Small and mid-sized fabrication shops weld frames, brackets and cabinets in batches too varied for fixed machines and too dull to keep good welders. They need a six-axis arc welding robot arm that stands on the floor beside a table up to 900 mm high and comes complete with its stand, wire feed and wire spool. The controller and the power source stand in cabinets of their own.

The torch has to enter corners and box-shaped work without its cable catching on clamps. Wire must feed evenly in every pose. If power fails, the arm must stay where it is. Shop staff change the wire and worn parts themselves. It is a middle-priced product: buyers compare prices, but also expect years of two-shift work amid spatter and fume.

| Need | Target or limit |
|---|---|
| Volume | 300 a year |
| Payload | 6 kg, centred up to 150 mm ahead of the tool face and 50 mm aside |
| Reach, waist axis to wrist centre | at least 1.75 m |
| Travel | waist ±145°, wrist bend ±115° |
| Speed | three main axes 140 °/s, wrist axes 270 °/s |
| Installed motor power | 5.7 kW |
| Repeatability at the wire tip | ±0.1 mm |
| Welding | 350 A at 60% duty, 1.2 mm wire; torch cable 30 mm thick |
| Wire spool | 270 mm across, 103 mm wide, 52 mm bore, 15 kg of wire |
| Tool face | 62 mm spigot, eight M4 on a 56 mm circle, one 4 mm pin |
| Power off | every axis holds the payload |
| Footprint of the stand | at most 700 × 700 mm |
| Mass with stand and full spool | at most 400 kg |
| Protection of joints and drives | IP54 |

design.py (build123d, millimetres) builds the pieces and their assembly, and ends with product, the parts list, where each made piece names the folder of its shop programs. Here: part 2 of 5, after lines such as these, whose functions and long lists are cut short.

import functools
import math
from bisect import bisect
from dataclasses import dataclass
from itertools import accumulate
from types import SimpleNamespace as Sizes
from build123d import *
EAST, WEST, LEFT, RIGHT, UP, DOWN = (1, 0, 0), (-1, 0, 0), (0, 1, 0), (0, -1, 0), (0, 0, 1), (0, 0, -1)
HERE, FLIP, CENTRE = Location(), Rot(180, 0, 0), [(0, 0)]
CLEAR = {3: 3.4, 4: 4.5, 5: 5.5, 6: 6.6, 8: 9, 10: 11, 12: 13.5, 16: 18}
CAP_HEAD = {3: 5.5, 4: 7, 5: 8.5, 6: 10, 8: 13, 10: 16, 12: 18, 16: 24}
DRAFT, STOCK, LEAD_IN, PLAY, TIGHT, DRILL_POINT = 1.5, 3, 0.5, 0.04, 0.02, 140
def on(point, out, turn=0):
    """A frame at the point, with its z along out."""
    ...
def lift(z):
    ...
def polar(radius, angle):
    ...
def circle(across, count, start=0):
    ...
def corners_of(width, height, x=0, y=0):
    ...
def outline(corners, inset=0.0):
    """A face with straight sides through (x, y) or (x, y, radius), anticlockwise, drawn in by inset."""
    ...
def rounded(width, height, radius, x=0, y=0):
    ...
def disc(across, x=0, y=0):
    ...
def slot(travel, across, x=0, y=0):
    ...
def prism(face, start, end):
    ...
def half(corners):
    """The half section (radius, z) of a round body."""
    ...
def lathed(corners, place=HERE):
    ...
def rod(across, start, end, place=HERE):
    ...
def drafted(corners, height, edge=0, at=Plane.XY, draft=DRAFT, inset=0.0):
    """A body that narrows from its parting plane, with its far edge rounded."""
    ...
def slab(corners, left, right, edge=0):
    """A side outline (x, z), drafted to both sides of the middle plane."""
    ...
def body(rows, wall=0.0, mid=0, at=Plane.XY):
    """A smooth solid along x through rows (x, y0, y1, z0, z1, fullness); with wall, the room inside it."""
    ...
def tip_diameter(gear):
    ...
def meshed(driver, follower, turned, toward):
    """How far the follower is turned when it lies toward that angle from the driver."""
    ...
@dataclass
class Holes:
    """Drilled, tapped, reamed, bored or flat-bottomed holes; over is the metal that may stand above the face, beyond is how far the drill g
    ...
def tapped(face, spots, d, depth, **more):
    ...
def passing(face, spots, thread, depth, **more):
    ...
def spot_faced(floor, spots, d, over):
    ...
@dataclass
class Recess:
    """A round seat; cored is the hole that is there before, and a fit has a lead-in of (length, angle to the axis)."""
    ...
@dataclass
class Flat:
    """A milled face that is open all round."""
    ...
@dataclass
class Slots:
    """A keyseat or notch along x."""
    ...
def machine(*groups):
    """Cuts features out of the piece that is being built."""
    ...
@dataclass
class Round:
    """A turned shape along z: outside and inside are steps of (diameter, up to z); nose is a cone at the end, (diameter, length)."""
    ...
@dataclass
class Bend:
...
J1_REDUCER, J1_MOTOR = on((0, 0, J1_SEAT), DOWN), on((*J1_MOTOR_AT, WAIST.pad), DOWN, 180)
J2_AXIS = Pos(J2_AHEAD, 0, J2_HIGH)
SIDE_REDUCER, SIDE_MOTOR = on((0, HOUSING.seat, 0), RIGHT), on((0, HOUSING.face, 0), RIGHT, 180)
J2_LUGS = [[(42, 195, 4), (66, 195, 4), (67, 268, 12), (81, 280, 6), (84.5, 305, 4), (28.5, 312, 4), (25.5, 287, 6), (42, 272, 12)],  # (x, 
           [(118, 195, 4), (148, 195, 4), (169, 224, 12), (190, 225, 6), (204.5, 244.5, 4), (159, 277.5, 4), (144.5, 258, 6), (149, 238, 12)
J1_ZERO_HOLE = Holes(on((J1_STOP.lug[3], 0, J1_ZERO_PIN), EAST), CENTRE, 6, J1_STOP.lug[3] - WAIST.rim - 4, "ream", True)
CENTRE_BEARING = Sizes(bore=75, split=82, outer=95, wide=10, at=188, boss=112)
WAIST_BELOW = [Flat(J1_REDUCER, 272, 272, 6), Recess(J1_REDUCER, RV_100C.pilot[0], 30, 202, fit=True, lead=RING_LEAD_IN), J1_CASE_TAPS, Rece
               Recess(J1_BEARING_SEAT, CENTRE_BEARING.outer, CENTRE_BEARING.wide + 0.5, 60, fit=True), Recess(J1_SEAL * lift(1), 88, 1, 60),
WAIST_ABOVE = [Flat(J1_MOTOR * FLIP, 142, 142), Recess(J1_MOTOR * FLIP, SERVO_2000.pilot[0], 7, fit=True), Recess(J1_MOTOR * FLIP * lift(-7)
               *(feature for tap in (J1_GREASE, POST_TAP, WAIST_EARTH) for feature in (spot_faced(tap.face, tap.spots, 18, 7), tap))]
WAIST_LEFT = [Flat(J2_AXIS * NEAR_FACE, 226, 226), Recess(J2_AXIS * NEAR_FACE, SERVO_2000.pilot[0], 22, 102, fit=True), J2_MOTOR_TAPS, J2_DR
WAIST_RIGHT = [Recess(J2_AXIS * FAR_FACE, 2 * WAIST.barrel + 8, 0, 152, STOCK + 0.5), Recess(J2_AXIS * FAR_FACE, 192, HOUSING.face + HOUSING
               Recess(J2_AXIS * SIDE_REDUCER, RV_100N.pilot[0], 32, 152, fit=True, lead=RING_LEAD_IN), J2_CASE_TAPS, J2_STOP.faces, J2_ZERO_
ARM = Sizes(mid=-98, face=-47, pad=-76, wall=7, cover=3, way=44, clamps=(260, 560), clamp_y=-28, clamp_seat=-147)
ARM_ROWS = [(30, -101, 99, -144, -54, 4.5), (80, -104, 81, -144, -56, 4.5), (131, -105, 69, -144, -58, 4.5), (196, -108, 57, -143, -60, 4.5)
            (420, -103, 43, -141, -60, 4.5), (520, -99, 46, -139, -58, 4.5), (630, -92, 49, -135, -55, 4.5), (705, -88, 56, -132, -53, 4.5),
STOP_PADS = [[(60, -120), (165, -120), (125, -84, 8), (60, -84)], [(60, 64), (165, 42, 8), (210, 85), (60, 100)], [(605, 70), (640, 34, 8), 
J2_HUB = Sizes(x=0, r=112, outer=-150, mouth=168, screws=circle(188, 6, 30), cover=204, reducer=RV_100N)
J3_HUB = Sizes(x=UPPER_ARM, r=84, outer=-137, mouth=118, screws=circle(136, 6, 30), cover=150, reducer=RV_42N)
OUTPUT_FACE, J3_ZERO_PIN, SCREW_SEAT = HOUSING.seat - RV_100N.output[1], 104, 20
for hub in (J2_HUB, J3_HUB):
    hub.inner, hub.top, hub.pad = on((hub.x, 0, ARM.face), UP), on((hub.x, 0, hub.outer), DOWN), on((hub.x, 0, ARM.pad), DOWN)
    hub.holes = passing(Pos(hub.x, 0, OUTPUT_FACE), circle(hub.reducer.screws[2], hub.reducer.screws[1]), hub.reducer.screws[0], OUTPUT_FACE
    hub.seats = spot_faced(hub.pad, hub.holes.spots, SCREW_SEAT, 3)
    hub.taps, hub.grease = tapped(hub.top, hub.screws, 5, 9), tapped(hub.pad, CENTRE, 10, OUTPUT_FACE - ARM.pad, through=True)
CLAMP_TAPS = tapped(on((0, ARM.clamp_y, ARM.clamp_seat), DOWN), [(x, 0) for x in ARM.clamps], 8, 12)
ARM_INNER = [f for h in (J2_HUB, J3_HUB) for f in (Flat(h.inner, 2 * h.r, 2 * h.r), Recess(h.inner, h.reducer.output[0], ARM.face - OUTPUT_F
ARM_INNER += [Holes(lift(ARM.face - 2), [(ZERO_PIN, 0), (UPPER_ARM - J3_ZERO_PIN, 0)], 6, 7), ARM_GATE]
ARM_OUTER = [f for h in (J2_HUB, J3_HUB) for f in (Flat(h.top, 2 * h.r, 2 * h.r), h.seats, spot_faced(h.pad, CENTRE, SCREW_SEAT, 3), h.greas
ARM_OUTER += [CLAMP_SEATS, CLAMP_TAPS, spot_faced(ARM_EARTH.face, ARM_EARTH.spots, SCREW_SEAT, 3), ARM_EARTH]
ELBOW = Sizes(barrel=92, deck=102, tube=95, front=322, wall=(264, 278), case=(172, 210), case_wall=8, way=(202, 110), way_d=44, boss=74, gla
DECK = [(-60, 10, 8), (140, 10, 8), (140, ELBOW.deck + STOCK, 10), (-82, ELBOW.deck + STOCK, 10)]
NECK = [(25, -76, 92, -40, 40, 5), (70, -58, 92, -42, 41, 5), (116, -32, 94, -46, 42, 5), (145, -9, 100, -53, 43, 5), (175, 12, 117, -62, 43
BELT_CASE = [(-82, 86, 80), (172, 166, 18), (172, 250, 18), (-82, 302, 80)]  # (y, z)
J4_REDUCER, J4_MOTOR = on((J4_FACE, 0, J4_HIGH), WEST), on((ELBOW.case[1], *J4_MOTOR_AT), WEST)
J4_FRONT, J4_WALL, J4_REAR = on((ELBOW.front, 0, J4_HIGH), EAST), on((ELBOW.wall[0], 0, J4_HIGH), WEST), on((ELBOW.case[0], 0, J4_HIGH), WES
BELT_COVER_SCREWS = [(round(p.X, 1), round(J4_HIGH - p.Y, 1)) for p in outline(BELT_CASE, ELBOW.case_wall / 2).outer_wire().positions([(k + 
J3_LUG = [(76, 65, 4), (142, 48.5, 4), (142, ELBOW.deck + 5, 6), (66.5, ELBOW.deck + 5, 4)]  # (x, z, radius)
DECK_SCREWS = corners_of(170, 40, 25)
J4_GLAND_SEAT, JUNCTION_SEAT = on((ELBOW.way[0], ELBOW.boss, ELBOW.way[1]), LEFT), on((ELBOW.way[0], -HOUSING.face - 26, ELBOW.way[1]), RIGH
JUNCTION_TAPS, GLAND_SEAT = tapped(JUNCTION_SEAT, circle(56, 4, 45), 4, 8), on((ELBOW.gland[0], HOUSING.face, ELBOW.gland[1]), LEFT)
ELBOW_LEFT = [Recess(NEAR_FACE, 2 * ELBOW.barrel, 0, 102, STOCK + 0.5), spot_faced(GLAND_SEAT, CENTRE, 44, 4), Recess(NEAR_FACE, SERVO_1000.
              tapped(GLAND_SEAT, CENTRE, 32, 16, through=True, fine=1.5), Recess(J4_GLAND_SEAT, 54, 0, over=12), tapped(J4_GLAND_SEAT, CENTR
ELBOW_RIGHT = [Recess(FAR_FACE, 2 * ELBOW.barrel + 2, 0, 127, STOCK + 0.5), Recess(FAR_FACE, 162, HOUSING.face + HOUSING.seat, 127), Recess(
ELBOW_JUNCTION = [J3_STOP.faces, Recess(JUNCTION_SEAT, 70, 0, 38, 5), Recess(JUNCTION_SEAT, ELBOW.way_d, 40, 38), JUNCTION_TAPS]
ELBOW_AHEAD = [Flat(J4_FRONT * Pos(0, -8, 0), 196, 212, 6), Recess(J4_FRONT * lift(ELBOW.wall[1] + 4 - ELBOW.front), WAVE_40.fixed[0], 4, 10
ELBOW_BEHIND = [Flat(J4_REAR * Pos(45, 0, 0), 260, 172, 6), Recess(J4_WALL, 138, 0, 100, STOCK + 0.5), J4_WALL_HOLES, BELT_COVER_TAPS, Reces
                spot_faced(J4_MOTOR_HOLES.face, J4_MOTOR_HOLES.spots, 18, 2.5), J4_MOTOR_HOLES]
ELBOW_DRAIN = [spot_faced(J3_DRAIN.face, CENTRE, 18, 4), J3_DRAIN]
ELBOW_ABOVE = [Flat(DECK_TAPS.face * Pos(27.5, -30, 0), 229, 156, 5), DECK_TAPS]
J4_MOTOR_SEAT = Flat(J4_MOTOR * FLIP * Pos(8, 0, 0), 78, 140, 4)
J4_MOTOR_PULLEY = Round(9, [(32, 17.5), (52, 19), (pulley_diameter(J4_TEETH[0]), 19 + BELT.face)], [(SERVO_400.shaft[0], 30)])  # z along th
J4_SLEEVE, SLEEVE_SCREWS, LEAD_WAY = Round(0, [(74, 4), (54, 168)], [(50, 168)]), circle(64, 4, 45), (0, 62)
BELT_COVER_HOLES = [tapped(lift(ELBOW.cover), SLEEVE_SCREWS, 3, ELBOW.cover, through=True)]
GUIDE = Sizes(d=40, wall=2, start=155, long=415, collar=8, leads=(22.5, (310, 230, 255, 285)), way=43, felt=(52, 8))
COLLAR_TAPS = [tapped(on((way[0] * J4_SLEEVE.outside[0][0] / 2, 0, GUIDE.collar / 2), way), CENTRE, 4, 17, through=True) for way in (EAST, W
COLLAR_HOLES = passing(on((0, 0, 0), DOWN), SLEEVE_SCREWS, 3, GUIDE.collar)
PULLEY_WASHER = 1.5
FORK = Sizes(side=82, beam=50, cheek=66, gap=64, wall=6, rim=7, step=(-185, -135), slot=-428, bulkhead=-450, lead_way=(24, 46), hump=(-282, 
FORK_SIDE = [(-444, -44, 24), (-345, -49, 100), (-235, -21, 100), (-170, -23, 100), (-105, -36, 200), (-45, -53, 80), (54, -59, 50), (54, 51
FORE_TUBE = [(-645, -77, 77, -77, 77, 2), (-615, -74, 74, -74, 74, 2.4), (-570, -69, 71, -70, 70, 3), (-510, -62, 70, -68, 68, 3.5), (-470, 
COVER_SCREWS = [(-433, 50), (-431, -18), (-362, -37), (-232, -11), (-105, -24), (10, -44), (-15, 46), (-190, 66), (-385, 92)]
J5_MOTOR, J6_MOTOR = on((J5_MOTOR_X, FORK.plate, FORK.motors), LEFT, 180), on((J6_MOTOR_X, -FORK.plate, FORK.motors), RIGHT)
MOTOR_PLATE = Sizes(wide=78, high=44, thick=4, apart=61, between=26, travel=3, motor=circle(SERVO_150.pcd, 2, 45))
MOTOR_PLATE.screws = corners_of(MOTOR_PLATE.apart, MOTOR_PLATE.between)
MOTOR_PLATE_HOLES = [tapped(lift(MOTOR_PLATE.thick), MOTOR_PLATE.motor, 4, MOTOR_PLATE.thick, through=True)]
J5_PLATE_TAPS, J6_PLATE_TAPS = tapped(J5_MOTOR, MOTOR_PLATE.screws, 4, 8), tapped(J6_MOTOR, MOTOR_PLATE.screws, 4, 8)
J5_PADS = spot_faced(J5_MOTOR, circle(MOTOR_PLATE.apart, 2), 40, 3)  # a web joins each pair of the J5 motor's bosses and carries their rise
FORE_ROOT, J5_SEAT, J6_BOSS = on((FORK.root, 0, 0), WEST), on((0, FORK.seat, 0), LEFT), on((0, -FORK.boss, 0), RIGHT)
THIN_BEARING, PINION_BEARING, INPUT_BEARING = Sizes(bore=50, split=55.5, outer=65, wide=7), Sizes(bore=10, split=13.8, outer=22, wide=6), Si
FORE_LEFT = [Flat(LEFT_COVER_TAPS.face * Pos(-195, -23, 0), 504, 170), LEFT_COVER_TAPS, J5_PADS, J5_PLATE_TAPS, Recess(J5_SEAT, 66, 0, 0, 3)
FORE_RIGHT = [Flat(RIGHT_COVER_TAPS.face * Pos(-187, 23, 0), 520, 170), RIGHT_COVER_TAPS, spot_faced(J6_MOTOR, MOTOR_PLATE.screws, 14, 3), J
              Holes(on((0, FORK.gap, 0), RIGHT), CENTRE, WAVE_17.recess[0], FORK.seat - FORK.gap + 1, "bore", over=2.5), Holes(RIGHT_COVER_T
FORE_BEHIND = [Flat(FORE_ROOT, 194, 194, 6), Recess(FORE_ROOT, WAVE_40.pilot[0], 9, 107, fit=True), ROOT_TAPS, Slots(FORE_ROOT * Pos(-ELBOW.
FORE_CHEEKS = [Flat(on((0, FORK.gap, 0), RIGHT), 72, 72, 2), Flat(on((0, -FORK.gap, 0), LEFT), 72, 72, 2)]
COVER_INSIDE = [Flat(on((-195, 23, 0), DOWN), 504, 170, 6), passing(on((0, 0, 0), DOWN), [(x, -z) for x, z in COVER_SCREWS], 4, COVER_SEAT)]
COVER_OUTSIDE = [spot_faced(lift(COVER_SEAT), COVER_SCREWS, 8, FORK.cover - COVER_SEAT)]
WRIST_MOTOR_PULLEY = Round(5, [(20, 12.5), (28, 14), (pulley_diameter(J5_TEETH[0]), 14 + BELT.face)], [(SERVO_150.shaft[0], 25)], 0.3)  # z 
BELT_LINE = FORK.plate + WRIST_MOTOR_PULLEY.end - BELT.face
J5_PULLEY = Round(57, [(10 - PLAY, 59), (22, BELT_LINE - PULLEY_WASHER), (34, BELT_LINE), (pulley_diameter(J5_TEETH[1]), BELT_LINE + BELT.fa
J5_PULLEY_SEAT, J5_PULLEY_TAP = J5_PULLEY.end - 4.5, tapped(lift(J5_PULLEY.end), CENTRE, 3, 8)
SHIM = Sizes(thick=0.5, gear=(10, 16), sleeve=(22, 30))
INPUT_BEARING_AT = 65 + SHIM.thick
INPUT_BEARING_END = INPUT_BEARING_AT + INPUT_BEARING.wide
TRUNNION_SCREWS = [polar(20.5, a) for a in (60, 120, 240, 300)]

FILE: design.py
J6_SHAFT = Round(54, [(MITRE.bore - 0.02, INPUT_BEARING_AT - SHIM.thick), (10, INPUT_BEARING_END), (10 - 0.02, 92.5)], None, 0.3)
J6_PULLEY = Round(INPUT_BEARING_END, [(15, BELT_LINE - PULLEY_WASHER), (74, BELT_LINE), (pulley_diameter(J6_TEETH[1]), BELT_LINE + BELT.face)], [(10, BELT_LINE + BELT.face)], 0.3)
J6_KEY = Sizes(wide=3, long=10, at=86.5, sunk=1.8)
J6_KEYWAY = (J6_KEY.wide, 6.4)
J6_KEYSEAT, J6_SHAFT_TAP = Slots(on((5, 0, J6_KEY.at), EAST, 90), J6_KEY.wide, J6_KEY.long - J6_KEY.wide, J6_KEY.sunk), tapped(lift(J6_SHAFT.end), CENTRE, 4, 9)

# Wrist housing: x along J6 from the wrist centre, y along J5.
HAND = Sizes(side=63, gap=27, cheek=46, drum=62, back=60, room=69, bearing=82, face=97, floor=38, sleeve=30, set_at=42, throw=0.6, flat=12.5)
J6_OFFSET = J6_GEAR.module * (J6_GEAR.teeth + J6_PINION.teeth) / 2
ROLLER_RING = Sizes(bore=60, outer=90, wide=13, split=75)
J5_REDUCER, HAND_FRONT = on((0, HAND.floor, 0), LEFT), on((HAND.face, 0, 0), EAST)
HAND_LEFT_FACE, HAND_RIGHT_FACE = on((0, HAND.side, 0), LEFT), on((0, -HAND.side, 0), RIGHT)
J5_OUTPUT_TAPS, TRUNNION_TAPS, CAP_TAPS = tapped(J5_REDUCER, WAVE_17.outer, 3, 6.5), tapped(HAND_RIGHT_FACE, TRUNNION_SCREWS, 4, 10), tapped(HAND_FRONT, circle(108, 6, 30), 4, 10)
# The pinion's sleeve is eccentric: two set screws on its flat turn it, which moves the pinion 0.2 to or from the ring gear, and lock it
PINION_AXIS, SLEEVE_AXIS = on((0, -J6_OFFSET, 0), EAST), on((0, -J6_OFFSET, HAND.throw), EAST)
SLEEVE_TAPS = tapped(on((HAND.set_at, -J6_OFFSET, 26), UP), [(0, -5), (0, 5)], 4, 13, through=True)
WRIST_GREASE = [tapped(on((x, y, way[2] * high), way), CENTRE, 6, 8, beyond=beyond, over=2) for x, y, high, beyond in ((3, -J6_OFFSET, HAND.cheek - 1.2, 25), (76, 0, HAND.drum, 13)) for way in (UP, DOWN)]
HAND_LEFT = [Flat(HAND_LEFT_FACE * Pos(15, 0, 0), 126, 96), Recess(HAND_LEFT_FACE, WAVE_17.ring[0] + 1, HAND.side - HAND.floor), Recess(J5_REDUCER, WAVE_17.pilot[0], 6.5, fit=True), J5_OUTPUT_TAPS]
HAND_RIGHT = [Flat(HAND_RIGHT_FACE * Pos(15, 0, 0), 126, 96), Recess(HAND_RIGHT_FACE, 32, 16, fit=True), TRUNNION_TAPS, Holes(HAND_RIGHT_FACE, [J5_ZERO_PIN], ZERO_KEY, 6)]
CAP_SEAL = THIN_GROOVE[1] - CLAMP_GAP
HAND_AHEAD = [Flat(HAND_FRONT, 128, 128, 6), Recess(HAND_FRONT, 84, HAND.face - HAND.room, 46), Recess(HAND_FRONT, ROLLER_RING.outer + 2 * THIN_GROOVE[0], CAP_SEAL, 82),
              Recess(HAND_FRONT * lift(-CAP_SEAL), ROLLER_RING.outer, HAND.face - CAP_SEAL - HAND.bearing, 82, fit=True),
              Recess(on((HAND.room, 0, 0), EAST), 60, 5, 46, fit=True), Recess(on((HAND.room, 0, 0), EAST), 52, 15, 46), CAP_TAPS]
SLEEVE_FLOOR = 62 + SHIM.thick
HAND_BEHIND = [Holes(SLEEVE_AXIS * lift(-HAND.cheek) * FLIP, CENTRE, HAND.sleeve, HAND.cheek + SLEEVE_FLOOR, "bore"), Holes(PINION_AXIS * lift(SLEEVE_FLOOR) * FLIP, CENTRE, 17, 18.1, "flat")]
HAND_ABOVE = [spot_faced(SLEEVE_TAPS.face, CENTRE, 18, 21), SLEEVE_TAPS]
# z along J6 from the wrist centre
PINION_SLEEVE = Round(MITRE.nose, [(HAND.sleeve - PLAY / 2, SLEEVE_FLOOR - SHIM.thick)], [(18.5, SLEEVE_FLOOR - SHIM.thick)], 0.3)
SLEEVE_SEATS = [Recess(on((0, -HAND.throw, z), way), PINION_BEARING.outer - TIGHT / 2, PINION_BEARING.wide, 17, fit=True) for z, way in ((PINION_SLEEVE.start, DOWN), (PINION_SLEEVE.end, UP))]
SLEEVE_FLAT = Flat(on((0, HAND.flat, HAND.set_at), LEFT), 20, 10, HAND.sleeve / 2 - HAND.flat)
PINION_SHAFT = Round(9, [(MITRE.bore - 0.02, MITRE.nose), (10, 62), (tip_diameter(J6_PINION), 80)], None, 0.3)
PINION_PIN, J6_SHAFT_PIN = (Holes(on((MITRE.bore / 2, 0, apex + MITRE.pin_at), EAST), CENTRE, MITRE.pin[0], MITRE.bore, through=True) for apex in (0, J6_OFFSET))
RING_GEAR = Round(61, [(50, 70), (tip_diameter(J6_GEAR), 80), (68, HAND.bearing), (ROLLER_RING.bore, 86 - CLAMP_GAP)], [(44, 86 - CLAMP_GAP)], 1)  # it stops short of the flange, so that the screws clamp the bearing
# Hollow welding flange: 62 h6 spigot, 44 bore, eight M4 on a 56 circle, one 4 H7 pin hole.
TOOL_FLANGE = Round(86, [(ROLLER_RING.bore, HAND.bearing + ROLLER_RING.wide), (68, WRIST - 6), (62 - 0.01, WRIST)], [(44, WRIST)], 0.3)
FLANGE_SCREWS, TOOL_SCREWS, TOOL_PIN = [polar(26, a) for a in (45, 90, 135, 225, 270, 315)], circle(56, 8, 22.5), [(28, 0)]
RING_GEAR_TAPS, TOOL_TAPS = tapped(lift(RING_GEAR.end), FLANGE_SCREWS, 3, 8), tapped(lift(WRIST), TOOL_SCREWS, 4, 8)
FLANGE_HOLES = [spot_faced(lift(100), FLANGE_SCREWS, 6, 12.5), passing(lift(100), FLANGE_SCREWS, 3, 14), TOOL_TAPS, Holes(lift(WRIST), TOOL_PIN, 4, 6, "ream")]
BEARING_CAP = Round(HAND.bearing + ROLLER_RING.wide, [(ROLLER_RING.outer - PLAY, HAND.face + CLAMP_GAP), (2 * HAND.drum, WRIST - 6)], [(81, 97), (72, 100), (80, WRIST - 6)])
CAP_HOLES = [spot_faced(lift(101.5), CAP_TAPS.spots, 8, 5), passing(lift(101.5), CAP_TAPS.spots, 4, 4.5 - CLAMP_GAP), Slots(Pos(HAND.drum - 6, 0, BEARING_CAP.end), ZERO_KEY, 14, 3)]

# Torch, with z from the flange's face.
INSULATOR = Round(-4, [(100, 20)], [(62.05, 0), (36, 17), (46, 20)])
MOUNT_TAPS = tapped(lift(INSULATOR.end), circle(84, 4, 45), 5, 14)
INSULATOR_HOLES = [spot_faced(lift(10), TOOL_SCREWS, 8, 10.5), passing(lift(10), TOOL_SCREWS, 4, 10), MOUNT_TAPS]
INSULATOR_BEHIND = [Holes(on((0, 0, 0), DOWN), TOOL_PIN, 4.1, 5), Slots(on((INSULATOR.outside[0][0] / 2 + 1, 0, INSULATOR.start), DOWN), ZERO_KEY, 8, 5)]
TORCH = Sizes(mount=(104, 72), seat=50, body=180, neck=18, straight=40, radius=100, angle=22, tail=30, nozzle=(25, 62), bore=8, tip=1.4)  # body and neck
SWIVEL = Sizes(d=32, start=17.5, collar=(44, 32, 42))  # the torch turns about it, so that J6 doesn't twist the cable

NECK_BEND = Axis((TORCH.radius, 0, TORCH.body + TORCH.straight), LEFT)
NOZZLE = Pos(NECK_BEND.position) * Rot(0, TORCH.angle, 0) * Pos(-TORCH.radius, 0, TORCH.tail)

# Wire feeder, in the elbow's frame.
FEEDER = Sizes(back=-153, front=58, far=-42, near=48, floor=117, top=286, sheet=2, cover=1.5, hem=147, wire=(5, 208), window=(124, 64, -56, 215), latch=(-57, 179), insulator=10, roof=26, leads=(10, 164), pane=2, inset=6, hole=20, button=(25, 236))
BRACKET = Sizes(thick=5, front=128, far=-45, near=56, low=25, high=38)
# Bushes keep the feeder's screws off its case; the cover slides under two studs and is held by the thumb screw
BUSH, STUD = Sizes(flange=(12, 2.5), sleeve=7), Sizes(neck=(6, 2.3), head=(11, 1.5), long=7)
FEEDER_FEET, DRIVE_SCREWS = [(x, y) for x in (-135, 40) for y in (-6, 32)], corners_of(150, 84, -50, 208)
DOOR_STUDS, ROLL_SPOTS = [(-115, FEEDER.far + 16), (10, FEEDER.far + 16)], corners_of(64, 36, -58, FEEDER.wire[1])
BRACKET_BEND = flange(LEFT, BRACKET.near, BRACKET.thick, BRACKET.thick)
FEEDER_TAPS, FEEDER_HOLES = tapped(lift(BRACKET.thick), FEEDER_FEET, 5, BRACKET.thick, through=True), passing(lift(FEEDER.insulator), FEEDER_FEET, 5, FEEDER.insulator)
CASE_DEEP = FEEDER.near - FEEDER.far
CASE_BENDS = [flange(way, edge, FEEDER.sheet, FEEDER.sheet) for way, edge in ((WEST, -FEEDER.back), (EAST, FEEDER.front), (RIGHT, FEEDER.top), (LEFT, -FEEDER.floor))]
DOOR_BEND = flange(LEFT, FEEDER.top + FEEDER.cover, FEEDER.cover, FEEDER.cover)

# Spool holder, in the waist's frame.
SPOOL = Sizes(at=(-72, 342), d=270, wide=103, barrel=146, bore=52, wire=244, back=232, ribs=36)
HOLDER = Sizes(thick=8, radius=10, foot=180, rise=46, offset=38, arm=5, arm_angle=147, arm_end=247, tab=96, coupling=(-30, 72), screws=circle(66, 3, 60), guard_screws=circle(116, 4, 45), disc=68, heel=47, edges=(-62, 24))
GUARD = Sizes(r=163, sheet=2, back=4, wide=118, ear=28, ear_from=48, fold=87.3, split=19, wire=31.5, window=(50, 56, 12))
HOLDER_SLOPE = (HOLDER.offset - (2 * HOLDER.radius + HOLDER.thick) * (1 - math.sqrt(0.5))) * math.sqrt(2)
HOLDER_BENDS = [Bend(EAST, HOLDER.rise, 45, HOLDER.radius, HOLDER.thick)]
HOLDER_BENDS.insert(0, Bend(EAST, HOLDER_BENDS[0].end + HOLDER_SLOPE, -45, HOLDER.radius, HOLDER.thick))
HOLDER_HUB = HOLDER_BENDS[0].end + SPOOL.at[1] - HOLDER.foot - HOLDER.rise - (2 * HOLDER.radius + HOLDER.thick + HOLDER_SLOPE) * math.sqrt(0.5)
HOLDER_FACE = WAIST.side + HOLDER.offset + HOLDER.thick
ARM_BEND = flange(EAST, HOLDER.arm_end + HOLDER.arm, HOLDER.arm, HOLDER.arm + 1)
GUARD_TAPS = tapped(lift(HOLDER.arm), HOLDER.guard_screws, 4, HOLDER.arm, through=True)
GUARD_BENDS = [Bend(EAST, 0, GUARD.fold, 2 * GUARD.sheet, GUARD.sheet)]
GUARD_BENDS.insert(0, Bend(EAST, GUARD_BENDS[0].end + GUARD.sheet, -2 * GUARD.fold, GUARD.r, GUARD.sheet))
GUARD_BENDS.insert(0, Bend(EAST, GUARD_BENDS[0].end + GUARD.sheet, GUARD.fold, 2 * GUARD.sheet, GUARD.sheet))
GUARD_CENTRE = GUARD.sheet * math.cos(math.radians(GUARD.fold)) + (3 * GUARD.sheet + GUARD.r) * math.sin(math.radians(GUARD.fold))
GUARD_EARS = [(-GUARD.ear / 2 - 1, y) for y in (68, 102)]
# The wire leaves the coil on a tangent; the window clears it from a full spool to an empty one, across the whole winding
GUARD_WINDOW = Pos(GUARD_CENTRE, SPOOL.back + SPOOL.wide / 2 - HOLDER_FACE - HOLDER.arm - GUARD.back, 0) * Rot(0, GUARD.wire - 90, 0) * lift(GUARD.r)
HUB = Sizes(base=(100, 11), spindle=20, sleeve=(51.5, 86), thread=48, pitch=3, nut=(80, 20), cap=(40, 108, 114), pin=(10, 44.5))
HUB_TAPS = tapped(on((0, 0, 0), DOWN), [(x, -y) for x, y in HOLDER.screws], 8, HUB.base[1], through=True)
DRIVE_TAPS = tapped(on((0, FEEDER.far + FEEDER.sheet, 0), RIGHT), DRIVE_SCREWS, 5, 10)
LATCH_TAP = tapped(on((FEEDER.latch[0], FEEDER.near - FEEDER.pane, FEEDER.latch[1]), LEFT), CENTRE, 5, 12)
WIRE_TAPS = [tapped(on((x, *FEEDER.wire), way), CENTRE, 12, 14) for x, way in ((FEEDER.back + FEEDER.inset, WEST), (FEEDER.front - FEEDER.inset, EAST))]
COUPLING = Sizes(neck=(16, 9), hexagon=(19, 7), long=53)

# Cables' diameters, and where they pass grommets and clips
LEAD = Sizes(power=9, signal=6, trunk=13, signals=10, small=5, fine=4, weld=17, gas=8, control=8, torch=30, conduit=13, wire=1.2)
TRUNK_LEADS, EARTH_LEAD, J4_LEADS = [(LEAD.trunk, (0, 8)), (LEAD.signals, (0, -8))], (LEAD.fine, (-13, 0)), [(LEAD.small, (4, -7)), (LEAD.small, (8, 5))]
GLAND_LEADS, WRIST_LEADS = [(LEAD.power, (0, 4.5)), (LEAD.signal, (0, -6))], [(LEAD.fine, spot) for spot in circle(11, 4, 45)]
WELD_LEADS = [(LEAD.weld, (0, 5)), (LEAD.gas, (-5.5, -8)), (LEAD.control, (5.5, -8))]
J1_LEADS = [*((d, polar(17, angle)) for d, angle in ((LEAD.power, 150), (LEAD.signal, 108), (LEAD.power, 34), (LEAD.signal, 72), (LEAD.trunk, 300), (LEAD.signals, 350), (LEAD.gas, 205), (LEAD.control, 250))), (LEAD.weld, (0, 0))]
# The plug in the waist is the harness's only grip between the sockets and J1's upper side. Below it the harness hangs free in the tube and lies
# in a loose loop round the base: 0.85 m for 165 degrees each way, 195 degrees a metre, in cable that is rated for 360. The loop also lets the
# connector plate come out by 150, to change the cells
J1_PLUG = Sizes(d=WAIST.bore + 0.6, start=210, end=WAIST.collar[1])
J1_LOOP = [(-79, 79, 32, 235), (-112, 0, 30, 270), (-79, -79, 30, 315), (0, -114, 30, 0), (104, -54, 30, 85), (52, 0, 30, 180)]  # x, y, z, heading
JUNCTION, CLIP = Sizes(sockets=[(0, -16.5), (0, 16.5)], thread=25, socket=22, plug=30, long=70), Sizes(bore=28, aside=-27, foot=2.5)
CLIP.loop = on((0, CLIP.aside, CLIP.bore / 2 + CLIP.foot), EAST)

# ---------------------------------------------------------------- where the links stand
AT_BASE = lift(BASE_FACE)
AT_WAIST = AT_BASE * Rot(0, 0, HEADING)
AT_SHOULDER = AT_WAIST * J2_AXIS * Rot(0, -LEAN, 0)
AT_ARM = AT_SHOULDER * Location(Plane((0, 0, 0), x_dir=UP, z_dir=LEFT))
AT_ELBOW = AT_SHOULDER * lift(UPPER_ARM) * Rot(0, LEAN + DIP, 0)
AT_FORE = AT_ELBOW * Pos(FOREARM, 0, J4_HIGH) * Rot(ROLL, 0, 0)
AT_HAND = AT_FORE * Rot(0, BEND, 0)
AT_J6 = AT_HAND * on((0, 0, 0), EAST)
AT_FLANGE = AT_J6 * Rot(0, 0, TWIST)
AT_TORCH = AT_FLANGE * lift(WRIST)
AT_TOP, AT_PLATE = lift(BASE_FACE - TOP.thick), AT_BASE * BASE_REAR
AT_BOARD = AT_PLATE * Pos(*BOARD.at, -BOARD.standoff) * FLIP
AT_J1_MOTOR, AT_J2_MOTOR, AT_J3_MOTOR = AT_WAIST * J1_MOTOR, AT_WAIST * J2_AXIS * SIDE_MOTOR, AT_ELBOW * SIDE_MOTOR
AT_J4_MOTOR, AT_J5_MOTOR, AT_J6_MOTOR = AT_ELBOW * J4_MOTOR, AT_FORE * J5_MOTOR, AT_FORE * J6_MOTOR
AT_J1_ROTOR = AT_J1_MOTOR * Rot(0, 0, 180 - meshed(J1_GEAR, J1_PINION, 0, J1_MOTOR_ANGLE))
AT_J1_CASE, AT_J2_CASE, AT_J3_CASE = AT_WAIST * J1_REDUCER, AT_WAIST * J2_AXIS * SIDE_REDUCER, AT_ELBOW * SIDE_REDUCER
AT_J1_OUTPUT, AT_J2_OUTPUT, AT_J3_OUTPUT = AT_BASE * J1_REDUCER * Rot(0, 0, J1_OUTPUT_TURN), *(AT_ARM * on((hub.x, 0, HOUSING.seat), DOWN) for hub in (J2_HUB, J3_HUB))
AT_J4_AXIS, AT_BELT_COVER = AT_ELBOW * on((0, 0, J4_HIGH), EAST), AT_ELBOW * J4_REAR
AT_SLEEVE = AT_BELT_COVER * on((0, 0, ELBOW.cover + J4_SLEEVE.outside[0][1]), DOWN)
AT_COLLAR = AT_SLEEVE * lift(-GUIDE.collar)
AT_J5_INPUT, AT_TRUNNION = AT_FORE * on((0, 0, 0), LEFT), AT_HAND * on((0, 0, 0), RIGHT)
PINION_TURN = meshed(J6_GEAR, J6_PINION, TWIST, 180)
AT_PINION, AT_J6_INPUT = AT_HAND * PINION_AXIS * Rot(0, 0, PINION_TURN), AT_TRUNNION * Rot(0, 0, 180 / MITRE.teeth - PINION_TURN)
AT_BRACKET, AT_CASE, AT_DOOR = AT_ELBOW * lift(ELBOW.deck), AT_ELBOW * on((0, FEEDER.far, 0), LEFT), AT_ELBOW * on((0, FEEDER.near + FEEDER.cover, 0), RIGHT)
AT_HOLDER = AT_WAIST * Location(Plane((0, WAIST.side, HOLDER.foot), x_dir=UP, z_dir=LEFT))
AT_SPOOL_AXIS = AT_WAIST * on((SPOOL.at[0], HOLDER_FACE, SPOOL.at[1]), LEFT)
AT_CONDUIT_ARM = AT_SPOOL_AXIS * Rot(0, 0, -HOLDER.arm_angle)
AT_HUB, AT_SPOOL = AT_CONDUIT_ARM * lift(HOLDER.arm), AT_SPOOL_AXIS * lift(SPOOL.back - HOLDER_FACE)
AT_RIMS = [AT_SPOOL_AXIS * lift(HOLDER.arm + GUARD.back) * Rot(0, 0, turn - GUARD.split) * Rot(90, 0, 0) * Pos(-GUARD_CENTRE, 0, 0) for turn in (0, 180)]
AT_COUPLING = AT_CONDUIT_ARM * on((HOLDER.arm_end + HOLDER.arm, *HOLDER.coupling), EAST)
AT_INLET, AT_OUTLET = (AT_ELBOW * tap.face for tap in WIRE_TAPS)
AT_BUTTON = AT_ELBOW * on((FEEDER.back, *FEEDER.button), WEST)


# ================================================================ castings
def blend(solid, radius, pick=lambda edge: True):
    """Joins a solid to the piece that is being built, with a fillet where they meet."""
    add(solid)
    fillet(edges(Select.NEW).filter_by(pick), radius)


def boss(across, height, place, foot=0):
    """A drafted boss with a rounded edge, across wide at its top."""
    r = across / 2
    return lathed([(0, foot), (r + (height - foot) * math.tan(math.radians(2)), foot), (r, height, 2), (0, height)], place)


@functools.cache
def base_skin():
    with BuildPart() as part:
        add(drafted(rounded(BASE.side, BASE.side, BASE.corner), BASE.foot + STOCK, 3, Plane.XY.offset(-STOCK)))
        revolve(half([(0, 0), (BASE.drum, 0), (BASE.drum - 3, BASE.high, 3), (0, BASE.high)]), Axis.Z)
        end = BASE.box_end + 5
        add(drafted(rounded(BASE.box, end - 60, 8, 0, (end + 60) / 2), BASE.box_high + STOCK, 4, Plane.XY.offset(-STOCK), 1))  # connector box
        add(drafted(rounded(*J1_STOP.block), J1_STOP.seat + 2 - BASE.deck, 2, Plane.XY.offset(BASE.deck)))  # socket of the J1 stop
        revolve(half([(0, BASE.deck), (BASE.trough - 2, BASE.deck, 8), (BASE.trough, BASE.high + 1), (0, BASE.high + 1)]), Axis.Z, mode=Mode.SUBTRACT)
    return part.part


@functools.cache
def base_core():
    inner, roof = BASE.box - 2 * BASE.wall - 8, BASE.box_high - BASE.wall
    with BuildPart() as part:
        revolve(half([(0, -30), (BASE.room - 2, -30), (BASE.room, -STOCK), (BASE.room - 2, BASE.under - STOCK, 14), (27, BASE.under - STOCK), (27, BASE.deck), (25, BASE.deck + 25), (0, BASE.deck + 25)]), Axis.Z)
        extrude(Plane.XZ.offset(-60) * outline(rounded(inner - 2, 60, 8, 0, BASE.wall + 31)), -120)
        extrude(Plane.XZ.offset(-171) * outline(rounded(inner, roof - BASE.wall, 6, 0, (roof + BASE.wall) / 2)), 150 - BASE.box_end)
        extrude(Plane.XY.offset(J1_STOP.seat) * outline(rounded(*J1_STOP.block)), -J1_STOP.socket[1] - 8, mode=Mode.SUBTRACT)
    return part.part


def make_base():
    with BuildPart() as part:
        add(base_skin())
        add(base_core(), mode=Mode.SUBTRACT)
        machine(BASE_HOLDS, BASE_BELOW, BASE_ABOVE, BASE_BEHIND, BASE_FRONT, BASE_SIDE)
    return part.part


def barrel(radius, edge, place=HERE):
    """A joint's housing about y, drafted from the middle plane."""
    side = HOUSING.face + STOCK
    return lathed([(0, -side), (radius - 1.3, -side, 4), (radius, 0), (radius - 1.3, side, edge), (0, side)], place * on((0, 0, 0), LEFT))


def barrel_core(reducer, place=HERE):
    outer, inner, side, motor = reducer.flange[0] / 2 - 2, reducer.pilot[0] / 2 - 4, HOUSING.face + STOCK, SERVO_2000.pilot[0] / 2 - 4
    return lathed([(0, -side - 25), (outer - 2, -side - 25), (outer, -side), (outer, HOUSING.seat - STOCK), (inner, HOUSING.seat - STOCK), (inner, HOUSING.wall, 4), (motor, HOUSING.wall), (motor, side), (motor - 2, side + 25), (0, side + 25)], place * on((0, 0, 0), LEFT))


UPRIGHT = Plane((0, 0, 0), x_dir=UP, z_dir=LEFT)


@functools.cache
def waist_skin():
    (x, y), (wide, foot, root, reach), (collar, top) = J1_MOTOR_AT, J1_STOP.lug, WAIST.collar
    with BuildPart() as part:
        revolve(half([(0, J1_SEAT - STOCK), (WAIST.boss, J1_SEAT - STOCK), (WAIST.boss, WAIST.skirt), (WAIST.rim, WAIST.skirt), (WAIST.rim, WAIST.shoulder + 14, 18), (50, WAIST.crown - 2), (0, WAIST.crown - 1)]), Axis.Z)
        blend(body(PILLAR, at=UPRIGHT), 16)
        blend(barrel(WAIST.barrel, 10, J2_AXIS), 12)
        add(slab(rounded(138, 52, 6, x, WAIST.pad + STOCK - 26), y + 68, 68 - y, 4) & rod(372, 0, 300))  # seat of the J1 motor
        add(slab(rounded(98, 40, 6, 0, 197), WAIST.side + STOCK, 20, 3))  # seat of the spool bracket
        add(boss(collar, top, HERE, WAIST.room))  # holds the cable plug
        add(slab([(WAIST.rim + 4, foot, 3), (reach, foot, 4), (reach, root + 6), (140, root + 6), (140, 166, 3), (WAIST.rim + 4, 166, 3)], wide / 2, wide / 2))  # J1 stop lug
        add(slab([(130, root, 3), (reach + 1, root, 3), (reach + 1, root + 14, 8), (130, root + 36, 4)], wide, wide, 2))
        add(slab(rounded(34, 40, 4, J2_AHEAD, J2_HIGH + ZERO_PIN - 8), 2, 42))  # zero mark
        add([drafted(lug, J2_STOP.reach, 0, Plane.XZ) for lug in J2_LUGS])
    return part.part


@functools.cache
def waist_cores():
    with BuildPart() as below:
        revolve(half([(0, 105), (WAIST.rim - 10, 105), (WAIST.rim - 10, 188, 6), (WAIST.boss, 188, 6), (WAIST.boss - 1, J1_SEAT - STOCK), (101, J1_SEAT - STOCK), (101, 167), (86, 167), (86, WAIST.room, 4),
                      (CENTRE_BEARING.boss / 2 + 2, WAIST.room), (CENTRE_BEARING.boss / 2, CENTRE_BEARING.at - 2), (30, CENTRE_BEARING.at - 2), (30, 255), (0, 255)]), Axis.Z)
        add(rod(86, WAIST.skirt + 1, 200, Pos(*J1_MOTOR_AT)).cut(rod(2 * WAIST.boss - 20, 100, 300)), mode=Mode.SUBTRACT)
    with BuildPart() as pillar:
        add(body([(220, 41, 160, -47, 69, 4), *PILLAR[2:4], (345, 48, 246, -42, 42, 5)], 11, at=UPRIGHT))
        add(rod(2 * WAIST.barrel - 16, -80, 80, J2_AXIS * on((0, 0, 0), LEFT)), mode=Mode.SUBTRACT)
        add(rod(46, -75, 95, on((PILLAR_WAY[0], 0, PILLAR_WAY[1]), LEFT)))
    return below.part, pillar.part, barrel_core(RV_100N, J2_AXIS)


def make_waist():
    with BuildPart() as part:
        add(waist_skin())
        for core in waist_cores():
            add(core, mode=Mode.SUBTRACT)
        machine(WAIST_BELOW, WAIST_ABOVE, WAIST_LEFT, WAIST_RIGHT, J2_STOP.taps, J1_ZERO_HOLE)
    return part.part


@functools.cache
def upper_arm_skin():
    with BuildPart() as part:
        add(body(ARM_ROWS, mid=ARM.mid))
        for hub in (J2_HUB, J3_HUB):
            drum = lathed([(0, hub.outer - STOCK), (hub.r - 1.5, hub.outer - STOCK, 9), (hub.r, ARM.mid - 1), (hub.r - 1.5, ARM.face + STOCK, 6), (0, ARM.face + STOCK)], Pos(hub.x, 0, 0))
            flats = corners_of(3 * hub.r, 2 * hub.r - 3, hub.x)  # for the vises
            blend(drum & drafted(flats, 60, at=Plane.XY.offset(ARM.mid), draft=1.2).fuse(drafted(flats, -60, at=Plane.XY.offset(ARM.mid), draft=1.2)), 12)
        ridge = [(100, 28, -49.5), (200, 18, -55), (310, 5, -61.5)]  # (x, y where the foot ends, crest) of the rib on the inner face
        loft([Plane.YZ.offset(x) * outline([(-16, -65), (wide, -65), (-6, crest), (-11, crest)]) for x, wide, crest in ridge], ruled=True)
        for x in (ZERO_PIN - 8, UPPER_ARM - J3_ZERO_PIN + 8):  # zero marks
            add(drafted(rounded(38, 24, 4, x, 2), 14, 0, Plane.XY.offset(ARM.face - 16), 5))
        add([boss(30, 2, place, -10) for place in CLAMP_TAPS.seats()])
    return part.part


@functools.cache
def upper_arm_core():
    with BuildPart() as part:
        add(body(ARM_ROWS[1:-1], ARM.wall, ARM.mid))
        add([prism(outline(pad), -170, -30) for pad in STOP_PADS], mode=Mode.SUBTRACT)
        for hub in (J2_HUB, J3_HUB):
            add([rod(2 * hub.r - 6, low, high, Pos(hub.x, 0, 0)) for low, high in ((ARM.pad - 8, 0), (-200, hub.outer + 19))], mode=Mode.SUBTRACT)
        for hub, way in ((J2_HUB, 1), (J3_HUB, -1)):
            mouth, top = hub.mouth / 2, hub.outer - STOCK
            add(lathed([(0, top - 25), (mouth - 2, top - 25), (mouth, top), (mouth, hub.outer + 15), (hub.r - 9, hub.outer + 15, 4), (hub.r - 9, ARM.pad - 2.5, 8), (0, ARM.pad - 2.5)], Pos(hub.x, 0, 0) * Rot(0, 0, 90)))
            extrude(Plane.YZ.offset(hub.x) * outline(rounded(90, 32, 12, -14, (hub.outer + ARM.pad) / 2 + 4)), way * (hub.r + 20))
        add([boss(22, 20, place * FLIP) for place in CLAMP_TAPS.seats()], mode=Mode.SUBTRACT)
    return part.part


def make_upper_arm():
    with BuildPart() as part:
        add(upper_arm_skin())
        add(upper_arm_core(), mode=Mode.SUBTRACT)
        machine(ARM_INNER, ARM_OUTER)
    return part.part

ALONG_J4 = on((0, 0, J4_HIGH), EAST)


@functools.cache
def elbow_skin():
    rear, front = ELBOW.case[0] - STOCK, ELBOW.front + STOCK
    with BuildPart() as part:
        add(body(NECK, at=Plane.XZ))
        blend(lathed([(0, 203), (78, 203), (ELBOW.tube, 214, 10), (ELBOW.tube, front), (0, front)], ALONG_J4), 25, lambda edge: edge.center().X < front - 1)
        add(slab(DECK, 44, 44, 5))
        add(barrel(ELBOW.barrel, 6))
        plan = [(rear, -200), (ELBOW.case[1] + 1.5, -200), (ELBOW.case[1] + 5.5, 0), (ELBOW.case[1] + 1.5, 200), (rear, 200)]
        add(Solid.extrude(Plane.YZ.offset(rear) * outline(BELT_CASE), (60, 0, 0)) & prism(outline(plan), 0, 400))
        add(slab([(240, 270, 4), (300, 270, 4), (288, 316, 7), (250, 316, 7)], 34, 34, 3))  # pad for accessories
        add(slab(rounded(18, 34, 3, 0, -J3_ZERO_PIN + 8), 2, 42))  # zero mark
        add(boss(56, 2, J4_GLAND_SEAT, -ELBOW.boss + 1))
        add(boss(66, 2, JUNCTION_SEAT, JUNCTION_SEAT.position.Y + 1))
        add(boss(41, 2, GLAND_SEAT, -HOUSING.face + 1))
        add(drafted(J3_LUG, J3_STOP.reach, 0, Plane.XZ))
    return part.part


@functools.cache
def elbow_cores():
    rear, wall = ELBOW.case[0] - STOCK, ELBOW.case_wall
    with BuildPart() as part:
        add(body([*NECK[1:7], (262, 58, 166, -67, 43, 4)], 7, at=Plane.XZ))
        add(rod(154, -60, 60, on((0, 0, 0), LEFT)), mode=Mode.SUBTRACT)
        add(rod(2 * ELBOW.barrel - 4, -60, 8, on((0, 0, 0), LEFT)), mode=Mode.SUBTRACT)
        extrude(Plane.XZ.offset(-60) * outline(rounded(100, 60, 8, 80, 108)), 120, mode=Mode.SUBTRACT)
        add(lathed([(0, 190), (73, 190), (73, 212), (87, 222, 6), (87, ELBOW.wall[0] - STOCK + 2, 6), (70, ELBOW.wall[0] - STOCK), (50, ELBOW.wall[0] - STOCK), (50, ELBOW.wall[1] + 4), (88, ELBOW.wall[1] + 4, 3), (88, ELBOW.front + 30), (0, ELBOW.front + 30)], ALONG_J4))
        extrude(Plane.YZ.offset(rear - 22) * outline(BELT_CASE, wall), ELBOW.case[1] - wall - rear + 20)
        add(rod(38, -100, 0, on((ELBOW.way[0], 0, ELBOW.way[1]), LEFT)))
        add(prism(outline(rounded(17, 40, 6, 190.5)), 100, 140))  # way of the wrist's leads
    return part.part, barrel_core(RV_42N)


def make_elbow_housing():
    with BuildPart() as part:
        add(elbow_skin())
        for core in elbow_cores():
            add(core, mode=Mode.SUBTRACT)
        machine(ELBOW_LEFT, ELBOW_RIGHT, ELBOW_JUNCTION, ELBOW_AHEAD, ELBOW_BEHIND, ELBOW_DRAIN, ELBOW_ABOVE, J4_MOTOR_SEAT, J3_STOP.taps)
    return part.part


ALONG_X = on((0, 0, 0), EAST)
COVER_INSET = FORK.side * math.tan(math.radians(DRAFT))


def beam_line(start, y0, y1, r=0):
    """A beam's face in plan, (x, y): it steps outward to let the wrist swing."""
    return [(start, y0, r) if r else (start, y0), (FORK.step[0], y0, 60), (FORK.step[1], y1, 60), (80, y1)]


@functools.cache
def forearm_skin():
    rear, side = FORK.root - STOCK, FORK.side + STOCK
    with BuildPart() as part:
        add(slab(FORK_SIDE, side, side))
        add(body(FORE_TUBE, at=Plane.XZ))
        add(drafted(rounded(20, 18, 6, J5_ZERO_PIN[0] - 1, J5_ZERO_PIN[1]), side, 0, Plane.XZ))  # zero mark of J5
        add(lathed([(0, rear), (ELBOW.tube, rear), (ELBOW.tube, FORK.root + 22, 10), (79, FORK.root + 42, 12), (66, FORK.root + 52), (0, FORK.root + 52)], ALONG_X))
        for way, motor, taps in ((1, J5_MOTOR, J5_PLATE_TAPS), (-1, J6_MOTOR, J6_PLATE_TAPS)):
            plan = [(x, way * y, *r) for x, y, *r in [*beam_line(-460, FORK.beam + FORK.wall, FORK.cheek + FORK.wall), (80, 100), (-460, 100)]][::way]
            room = drafted(FORK_SIDE, way * (side - 40), 0, Plane.XZ.offset(-way * (side + 1)), 2, COVER_INSET + FORK.rim - 1) & Solid.extrude(outline(plan).moved(lift(-100)), (0, 0, 250))
            face = LEFT if way > 0 else RIGHT
            posts = [boss(10, side + 3, on((x, 0, z), face), FORK.beam) for x, z in COVER_SCREWS] + [boss(11, 2, place, -16) for place in taps.seats()]
            posts += [drafted(corners_of(9, MOTOR_PLATE.between), 18, at=Plane(place), draft=2) for place in J5_PADS.seats(-16) if way > 0]
            add(room.cut(*posts, *([] if way > 0 else [boss(76, 0, J6_BOSS, -8)])), mode=Mode.SUBTRACT)
    return part.part


@functools.cache
def forearm_core():
    line = beam_line(FORK.slot, FORK.beam, FORK.cheek, 12)
    front, low = FORK.hump
    with BuildPart() as part:
        extrude(outline([(x, -y, *r) for x, y, *r in line] + line[::-1]).moved(lift(-85)), 215)
        extrude(Plane.XZ.offset(-70) * outline([(-460, low), (front, low, 20), (front - 8, 140), (-460, 140)]), 140, mode=Mode.SUBTRACT)
        for face in (LEFT, RIGHT):
            add(lathed([(0, FORK.gap - 2), (34, FORK.gap - 2), (37, FORK.cheek + 1), (0, FORK.cheek + 1)], on((0, 0, 0), face)), mode=Mode.SUBTRACT)
        add(boss(FORK.cored, FORK.side - FORK.boss + 2, J6_BOSS, FORK.gap - FORK.boss - 4))  # the ball bearing's bore is cored
        add(body([(-652, -77, 77, -77, 77, 2), *FORE_TUBE[1:5], (FORK.bulkhead, -45, 67, -70, 70, 3.9)], FORK.wall, at=Plane.XZ))
        add(rod(107, FORK.root - 35, FORK.root + 30, ALONG_X))
        add([rod(GUIDE.way, FORK.bulkhead - 5, FORK.slot + 8, ALONG_X), rod(GUIDE.felt[0], FORK.bulkhead - 5, FORK.bulkhead + GUIDE.felt[1], ALONG_X)])  # way of the guide tube
        extrude(Plane.XZ.offset(-FORK.beam) * outline([(-437, low + 6, 6), (front - 7, low + 6, 14), (front - 11, 84, 6), (-335, 95, 20), (-437, 98, 16)]), 2 * FORK.beam)  # motor room
        add(rod(FORK.lead_way[0], FORK.bulkhead - 5, FORK.bulkhead + 20, lift(FORK.lead_way[1]) * ALONG_X))
        for motor in (J5_MOTOR, J6_MOTOR):
            extrude(outline(rounded(45, 53, 3, 0, 3)).moved(motor * lift(-22)), 45)
    return part.part


def make_forearm():
    with BuildPart() as part:
        add(forearm_skin())
        add(forearm_core(), mode=Mode.SUBTRACT)
        machine(FORE_LEFT, FORE_RIGHT, FORE_BEHIND, FORE_CHEEKS)
    return part.part


def cover_shape(height, edge, wall=0):
    """The right belt cover: x as the forearm's, y its z, z outward from the joint face."""
    return drafted(FORK_SIDE, height, edge, Plane.XY.offset(-STOCK), FORK.slope, COVER_INSET - STOCK * math.tan(math.radians(FORK.slope)) + wall)


def cover_skin():
    return cover_shape(FORK.cover + STOCK, 14)


@functools.cache
def cover_core():
    rim = outline(FORK_SIDE).outer_wire()
    with BuildPart() as part:
        add(cover_shape(FORK.cover - FORK.cover_wall + STOCK, 10, FORK.cover_wall))
        for spot in COVER_SCREWS:  # posts, each joined to the wall
            post = Plane(spot, x_dir=rim.closest_points(Vector(spot))[0] - Vector(spot), z_dir=UP).offset(-STOCK)
            add(drafted(rounded(30, 11, 5.4, 9.5), FORK.cover + STOCK, at=post, draft=-2), mode=Mode.SUBTRACT)
        add(cover_shape(-12, 0, FORK.cover_wall))
    return part.part


def make_right_belt_cover():
    with BuildPart() as part:
        add(cover_skin())
        add(cover_core(), mode=Mode.SUBTRACT)
        machine(COVER_INSIDE, COVER_OUTSIDE)
    return part.part


def make_left_belt_cover():
    with BuildPart() as part:
        add(make_right_belt_cover())
        mirror(about=Plane.XZ, mode=Mode.REPLACE)
    return part.part


@functools.cache
def wrist_skin():
    with BuildPart() as part:
        add(slab([(-HAND.cheek, -HAND.cheek, HAND.cheek), (110, -HAND.cheek, 12), (110, HAND.cheek, 12), (-HAND.cheek, HAND.cheek, HAND.cheek)], HAND.side + STOCK, HAND.side + STOCK, 6))
        add(lathed([(0, -60), (90, -60), (90, 34), (HAND.drum - 4, HAND.back + 16), (0, HAND.back + 16)], ALONG_X), mode=Mode.INTERSECT)
        add(lathed([(0, HAND.back - 1), (HAND.drum - 6, HAND.back - 1), (HAND.drum, HAND.back + 6, 4), (HAND.drum, HAND.face + STOCK), (0, HAND.face + STOCK)], ALONG_X))
    return part.part


@functools.cache
def wrist_core():
    with BuildPart() as part:
        extrude(outline([(-70, -HAND.gap), (HAND.back, -HAND.gap, 10), (HAND.back, HAND.gap, 10), (-70, HAND.gap)]), 66, both=True)
        add(lathed([(0, 50), (23, 50), (23, HAND.room + STOCK), (38, HAND.room + STOCK), (38, HAND.face + 30), (0, HAND.face + 30)], ALONG_X))
    return part.part


def make_wrist_housing():
    with BuildPart() as part:
        add(wrist_skin())
        add(wrist_core(), mode=Mode.SUBTRACT)
        machine(HAND_LEFT, HAND_RIGHT, HAND_AHEAD, HAND_BEHIND, HAND_ABOVE, WRIST_GREASE)
    return part.part


# ================================================================ plates and folded sheet
def floor_blank():
    return pierced(outline(rounded(FLOOR.side, FLOOR.side, FLOOR.corner)), (FLOOR.hole, ANCHORS + SPARE_ANCHORS), (FLOOR.drain, FLOOR_DRAINS))


def make_floor_plate():
    with BuildPart() as part:
        extrude(floor_blank(), FLOOR.thick)
    return part.part


def make_column():
    with BuildPart() as part:
        with BuildSketch():
            RectangleRounded(COLUMN.side, COLUMN.side, COLUMN.corner)
            RectangleRounded(COLUMN.side - 2 * COLUMN.wall, COLUMN.side - 2 * COLUMN.wall, COLUMN.corner - COLUMN.wall, mode=Mode.SUBTRACT)
        extrude(amount=COLUMN_HIGH)
    return part.part


def gusset_blank():
    return outline([(0, 0), (GUSSET.foot, 0), (GUSSET.foot, GUSSET.toe), (GUSSET.top, GUSSET.high, 10), (0, GUSSET.high)])


def make_gusset():
    with BuildPart() as part:
        extrude(gusset_blank(), GUSSET.thick)
    return part.part


def top_blank():
    return outline(rounded(TOP.side, TOP.side, TOP.corner))


def make_top_plate():
    with BuildPart() as part:
        extrude(top_blank(), TOP.plate)
        machine(TOP_DRAINS, TOP_LANDS, TOP_HOLES)
    return part.part


def connector_blank():
    return pierced(outline(rounded(PLATE.wide, PLATE.high, 5)), (CLEAR[5], [*PLATE_SCREWS, PLATE.earth]), *(outline(rounded(*socket.cut, 2, *socket.at)) for socket in (POWER_SOCKET, SIGNAL_SOCKET)),
                   (20.5, [PLATE.weld]), (12.5, [PLATE.gas]), (16.5, [PLATE.control]))


def make_connector_plate():
    with BuildPart() as part:
        extrude(connector_blank(), PLATE.thick)
        machine(PLATE_HOLES)
    return part.part


def make_battery_board():
    with BuildPart() as part:
        with BuildSketch():
            Rectangle(BOARD.wide, BOARD.high)
            with Locations(BOARD.holes):
                Circle(3.2 / 2, mode=Mode.SUBTRACT)
            with Locations([(side * 23.25, y - side * 6) for y in BOARD.cells for side in (-1, 1)]):  # pegs of the cell holders
                Circle(2.64 / 2, mode=Mode.SUBTRACT)
        extrude(amount=BOARD.thick)
    return part.part


def hub_cover_blank(hub):
    return pierced(disc(hub.cover), (CLEAR[5], hub.screws), (ARM.way, CENTRE))


def make_shoulder_cover():
    with BuildPart() as part:
        extrude(hub_cover_blank(J2_HUB), ARM.cover)
    return part.part


def make_elbow_cover():
    with BuildPart() as part:
        extrude(hub_cover_blank(J3_HUB), ARM.cover)
    return part.part


def j4_cover_blank():
    return pierced(outline([(y, J4_HIGH - z, r) for y, z, r in BELT_CASE[::-1]]), (CLEAR[3], BELT_COVER_SCREWS), (J4_SLEEVE.outside[1][0] + 0.4, CENTRE), (24, [LEAD_WAY]))


def make_j4_belt_cover():
    with BuildPart() as part:
        extrude(j4_cover_blank(), ELBOW.cover)
        machine(BELT_COVER_HOLES)
    return part.part


def collar_blank():
    """The wrist's leads are laid into its notches before the guide tube goes in."""
    reach, angles = GUIDE.leads
    with BuildSketch() as bore:
        Circle(GUIDE.d / 2 + 0.1)
        add([slot(6, LEAD.fine + 0.4, reach - 3).rotate(Axis.Z, angle) for angle in angles])
    return pierced(disc(J4_SLEEVE.outside[0][0]), bore.face())


def make_guide_collar():
    blank = collar_blank()
    with BuildPart() as part:
        extrude(blank, GUIDE.collar)
        machine(COLLAR_HOLES, COLLAR_TAPS)
    return part.part


def make_guide_tube():
    with BuildPart() as part:
        extrude(pierced(disc(GUIDE.d), (GUIDE.d - 2 * GUIDE.wall, CENTRE)), GUIDE.long)
    return part.part


def motor_plate_blank():
    slots = [slot(MOTOR_PLATE.travel, CLEAR[4], x, y) for x, y in MOTOR_PLATE.screws]
    return pierced(outline(rounded(MOTOR_PLATE.wide, MOTOR_PLATE.high, 4)), (SERVO_150.pilot[0] + 0.2, CENTRE), *slots)


def make_motor_plate():
    with BuildPart() as part:
        extrude(motor_plate_blank(), MOTOR_PLATE.thick)
        machine(MOTOR_PLATE_HOLES)
    return part.part


def pulley_washer_blank(pulley, screw):
    return pierced(disc(pulley.outside[-2][0]), (CLEAR[screw], CENTRE))


def make_j4_pulley_flange():
    with BuildPart() as part:
        extrude(pulley_washer_blank(J4_MOTOR_PULLEY, SERVO_400.tip), PULLEY_WASHER)
    return part.part


def make_wrist_pulley_flange():
    with BuildPart() as part:
        extrude(pulley_washer_blank(WRIST_MOTOR_PULLEY, SERVO_150.tip), PULLEY_WASHER)
    return part.part


def make_j5_pulley_flange():
    with BuildPart() as part:
        extrude(pulley_washer_blank(J5_PULLEY, J5_PULLEY_TAP.d), PULLEY_WASHER)
    return part.part


def make_j6_pulley_flange():
    with BuildPart() as part:
        extrude(pulley_washer_blank(J6_PULLEY, J6_SHAFT_TAP.d), PULLEY_WASHER)
    return part.part


def feeder_bracket_blank():
    low, high = BRACKET_BEND.flat(BRACKET.low), BRACKET_BEND.flat(BRACKET.high)
    corners = [(FEEDER.back, BRACKET.far, 6), (BRACKET.front, BRACKET.far, 6), (BRACKET.front, low, 3), (FEEDER.front, low, 3), (FEEDER.front, high, 3), (FEEDER.back, high, 3)]
    return pierced(outline(corners), (CLEAR[8], DECK_SCREWS))


def make_feeder_bracket():
    with BuildPart() as part:
        add(folded(feeder_bracket_blank(), [BRACKET_BEND]))
        machine(FEEDER_TAPS)
    return part.part


def insulator_blank():
    plate = rounded(FEEDER.front - FEEDER.back, CASE_DEEP - 4, 5, (FEEDER.front + FEEDER.back) / 2, (FEEDER.near + FEEDER.far) / 2 - 1)
    return pierced(outline(plate), (CAP_HEAD[8] + 3, [(x, y) for x, y in DECK_SCREWS if x < FEEDER.front]))


def make_feeder_insulator():
    with BuildPart() as part:
        extrude(insulator_blank(), FEEDER.insulator)
        machine(FEEDER_HOLES)
    return part.part


def feeder_case_blank():
    """The back wall is the base; its y is the elbow's -z."""
    rear, front, roof, floor = CASE_BENDS
    x0, x1, y0, y1, gap = -rear.at, front.at, -roof.at, floor.at, 1
    out = -rear.flat(CASE_DEEP), front.flat(CASE_DEEP), -roof.flat(FEEDER.roof), floor.flat(CASE_DEEP)
    corners = [(x0, y0), (x0 + gap, y0), (x0 + gap, out[2], 2), (x1 - gap, out[2], 2), (x1 - gap, y0), (x1, y0), (x1, y0 + gap), (out[1], y0 + gap, 2), (out[1], y1 - gap, 2), (x1, y1 - gap),
               (x1, y1), (x1 - gap, y1), (x1 - gap, out[3], 2), (x0 + gap, out[3], 2), (x0 + gap, y1), (x0, y1), (x0, y1 - gap), (out[0], y1 - gap, 2), (out[0], y0 + gap, 2), (x0, y0 + gap)]
    wire, leads = FEEDER.wire[0] - FEEDER.far, FEEDER.leads[0] - FEEDER.far
    return pierced(outline(corners), (CLEAR[5], [(x, -z) for x, z in DRIVE_SCREWS]), (BUSH.sleeve + 0.5, [(x, floor.flat(y - FEEDER.far)) for x, y in FEEDER_FEET]), (CLEAR[4], [(x, -roof.flat(y - FEEDER.far)) for x, y in DOOR_STUDS]),
                   (FEEDER.hole, [(-rear.flat(wire), -FEEDER.wire[1]), (front.flat(wire), -FEEDER.wire[1])]), (34, [(front.flat(leads), -FEEDER.leads[1])]),
                   (12.5, [(-rear.flat(FEEDER.button[0] - FEEDER.far), -FEEDER.button[1])]))


def make_feeder_case():
    with BuildPart() as part:
        add(folded(feeder_case_blank(), CASE_BENDS))
    return part.part
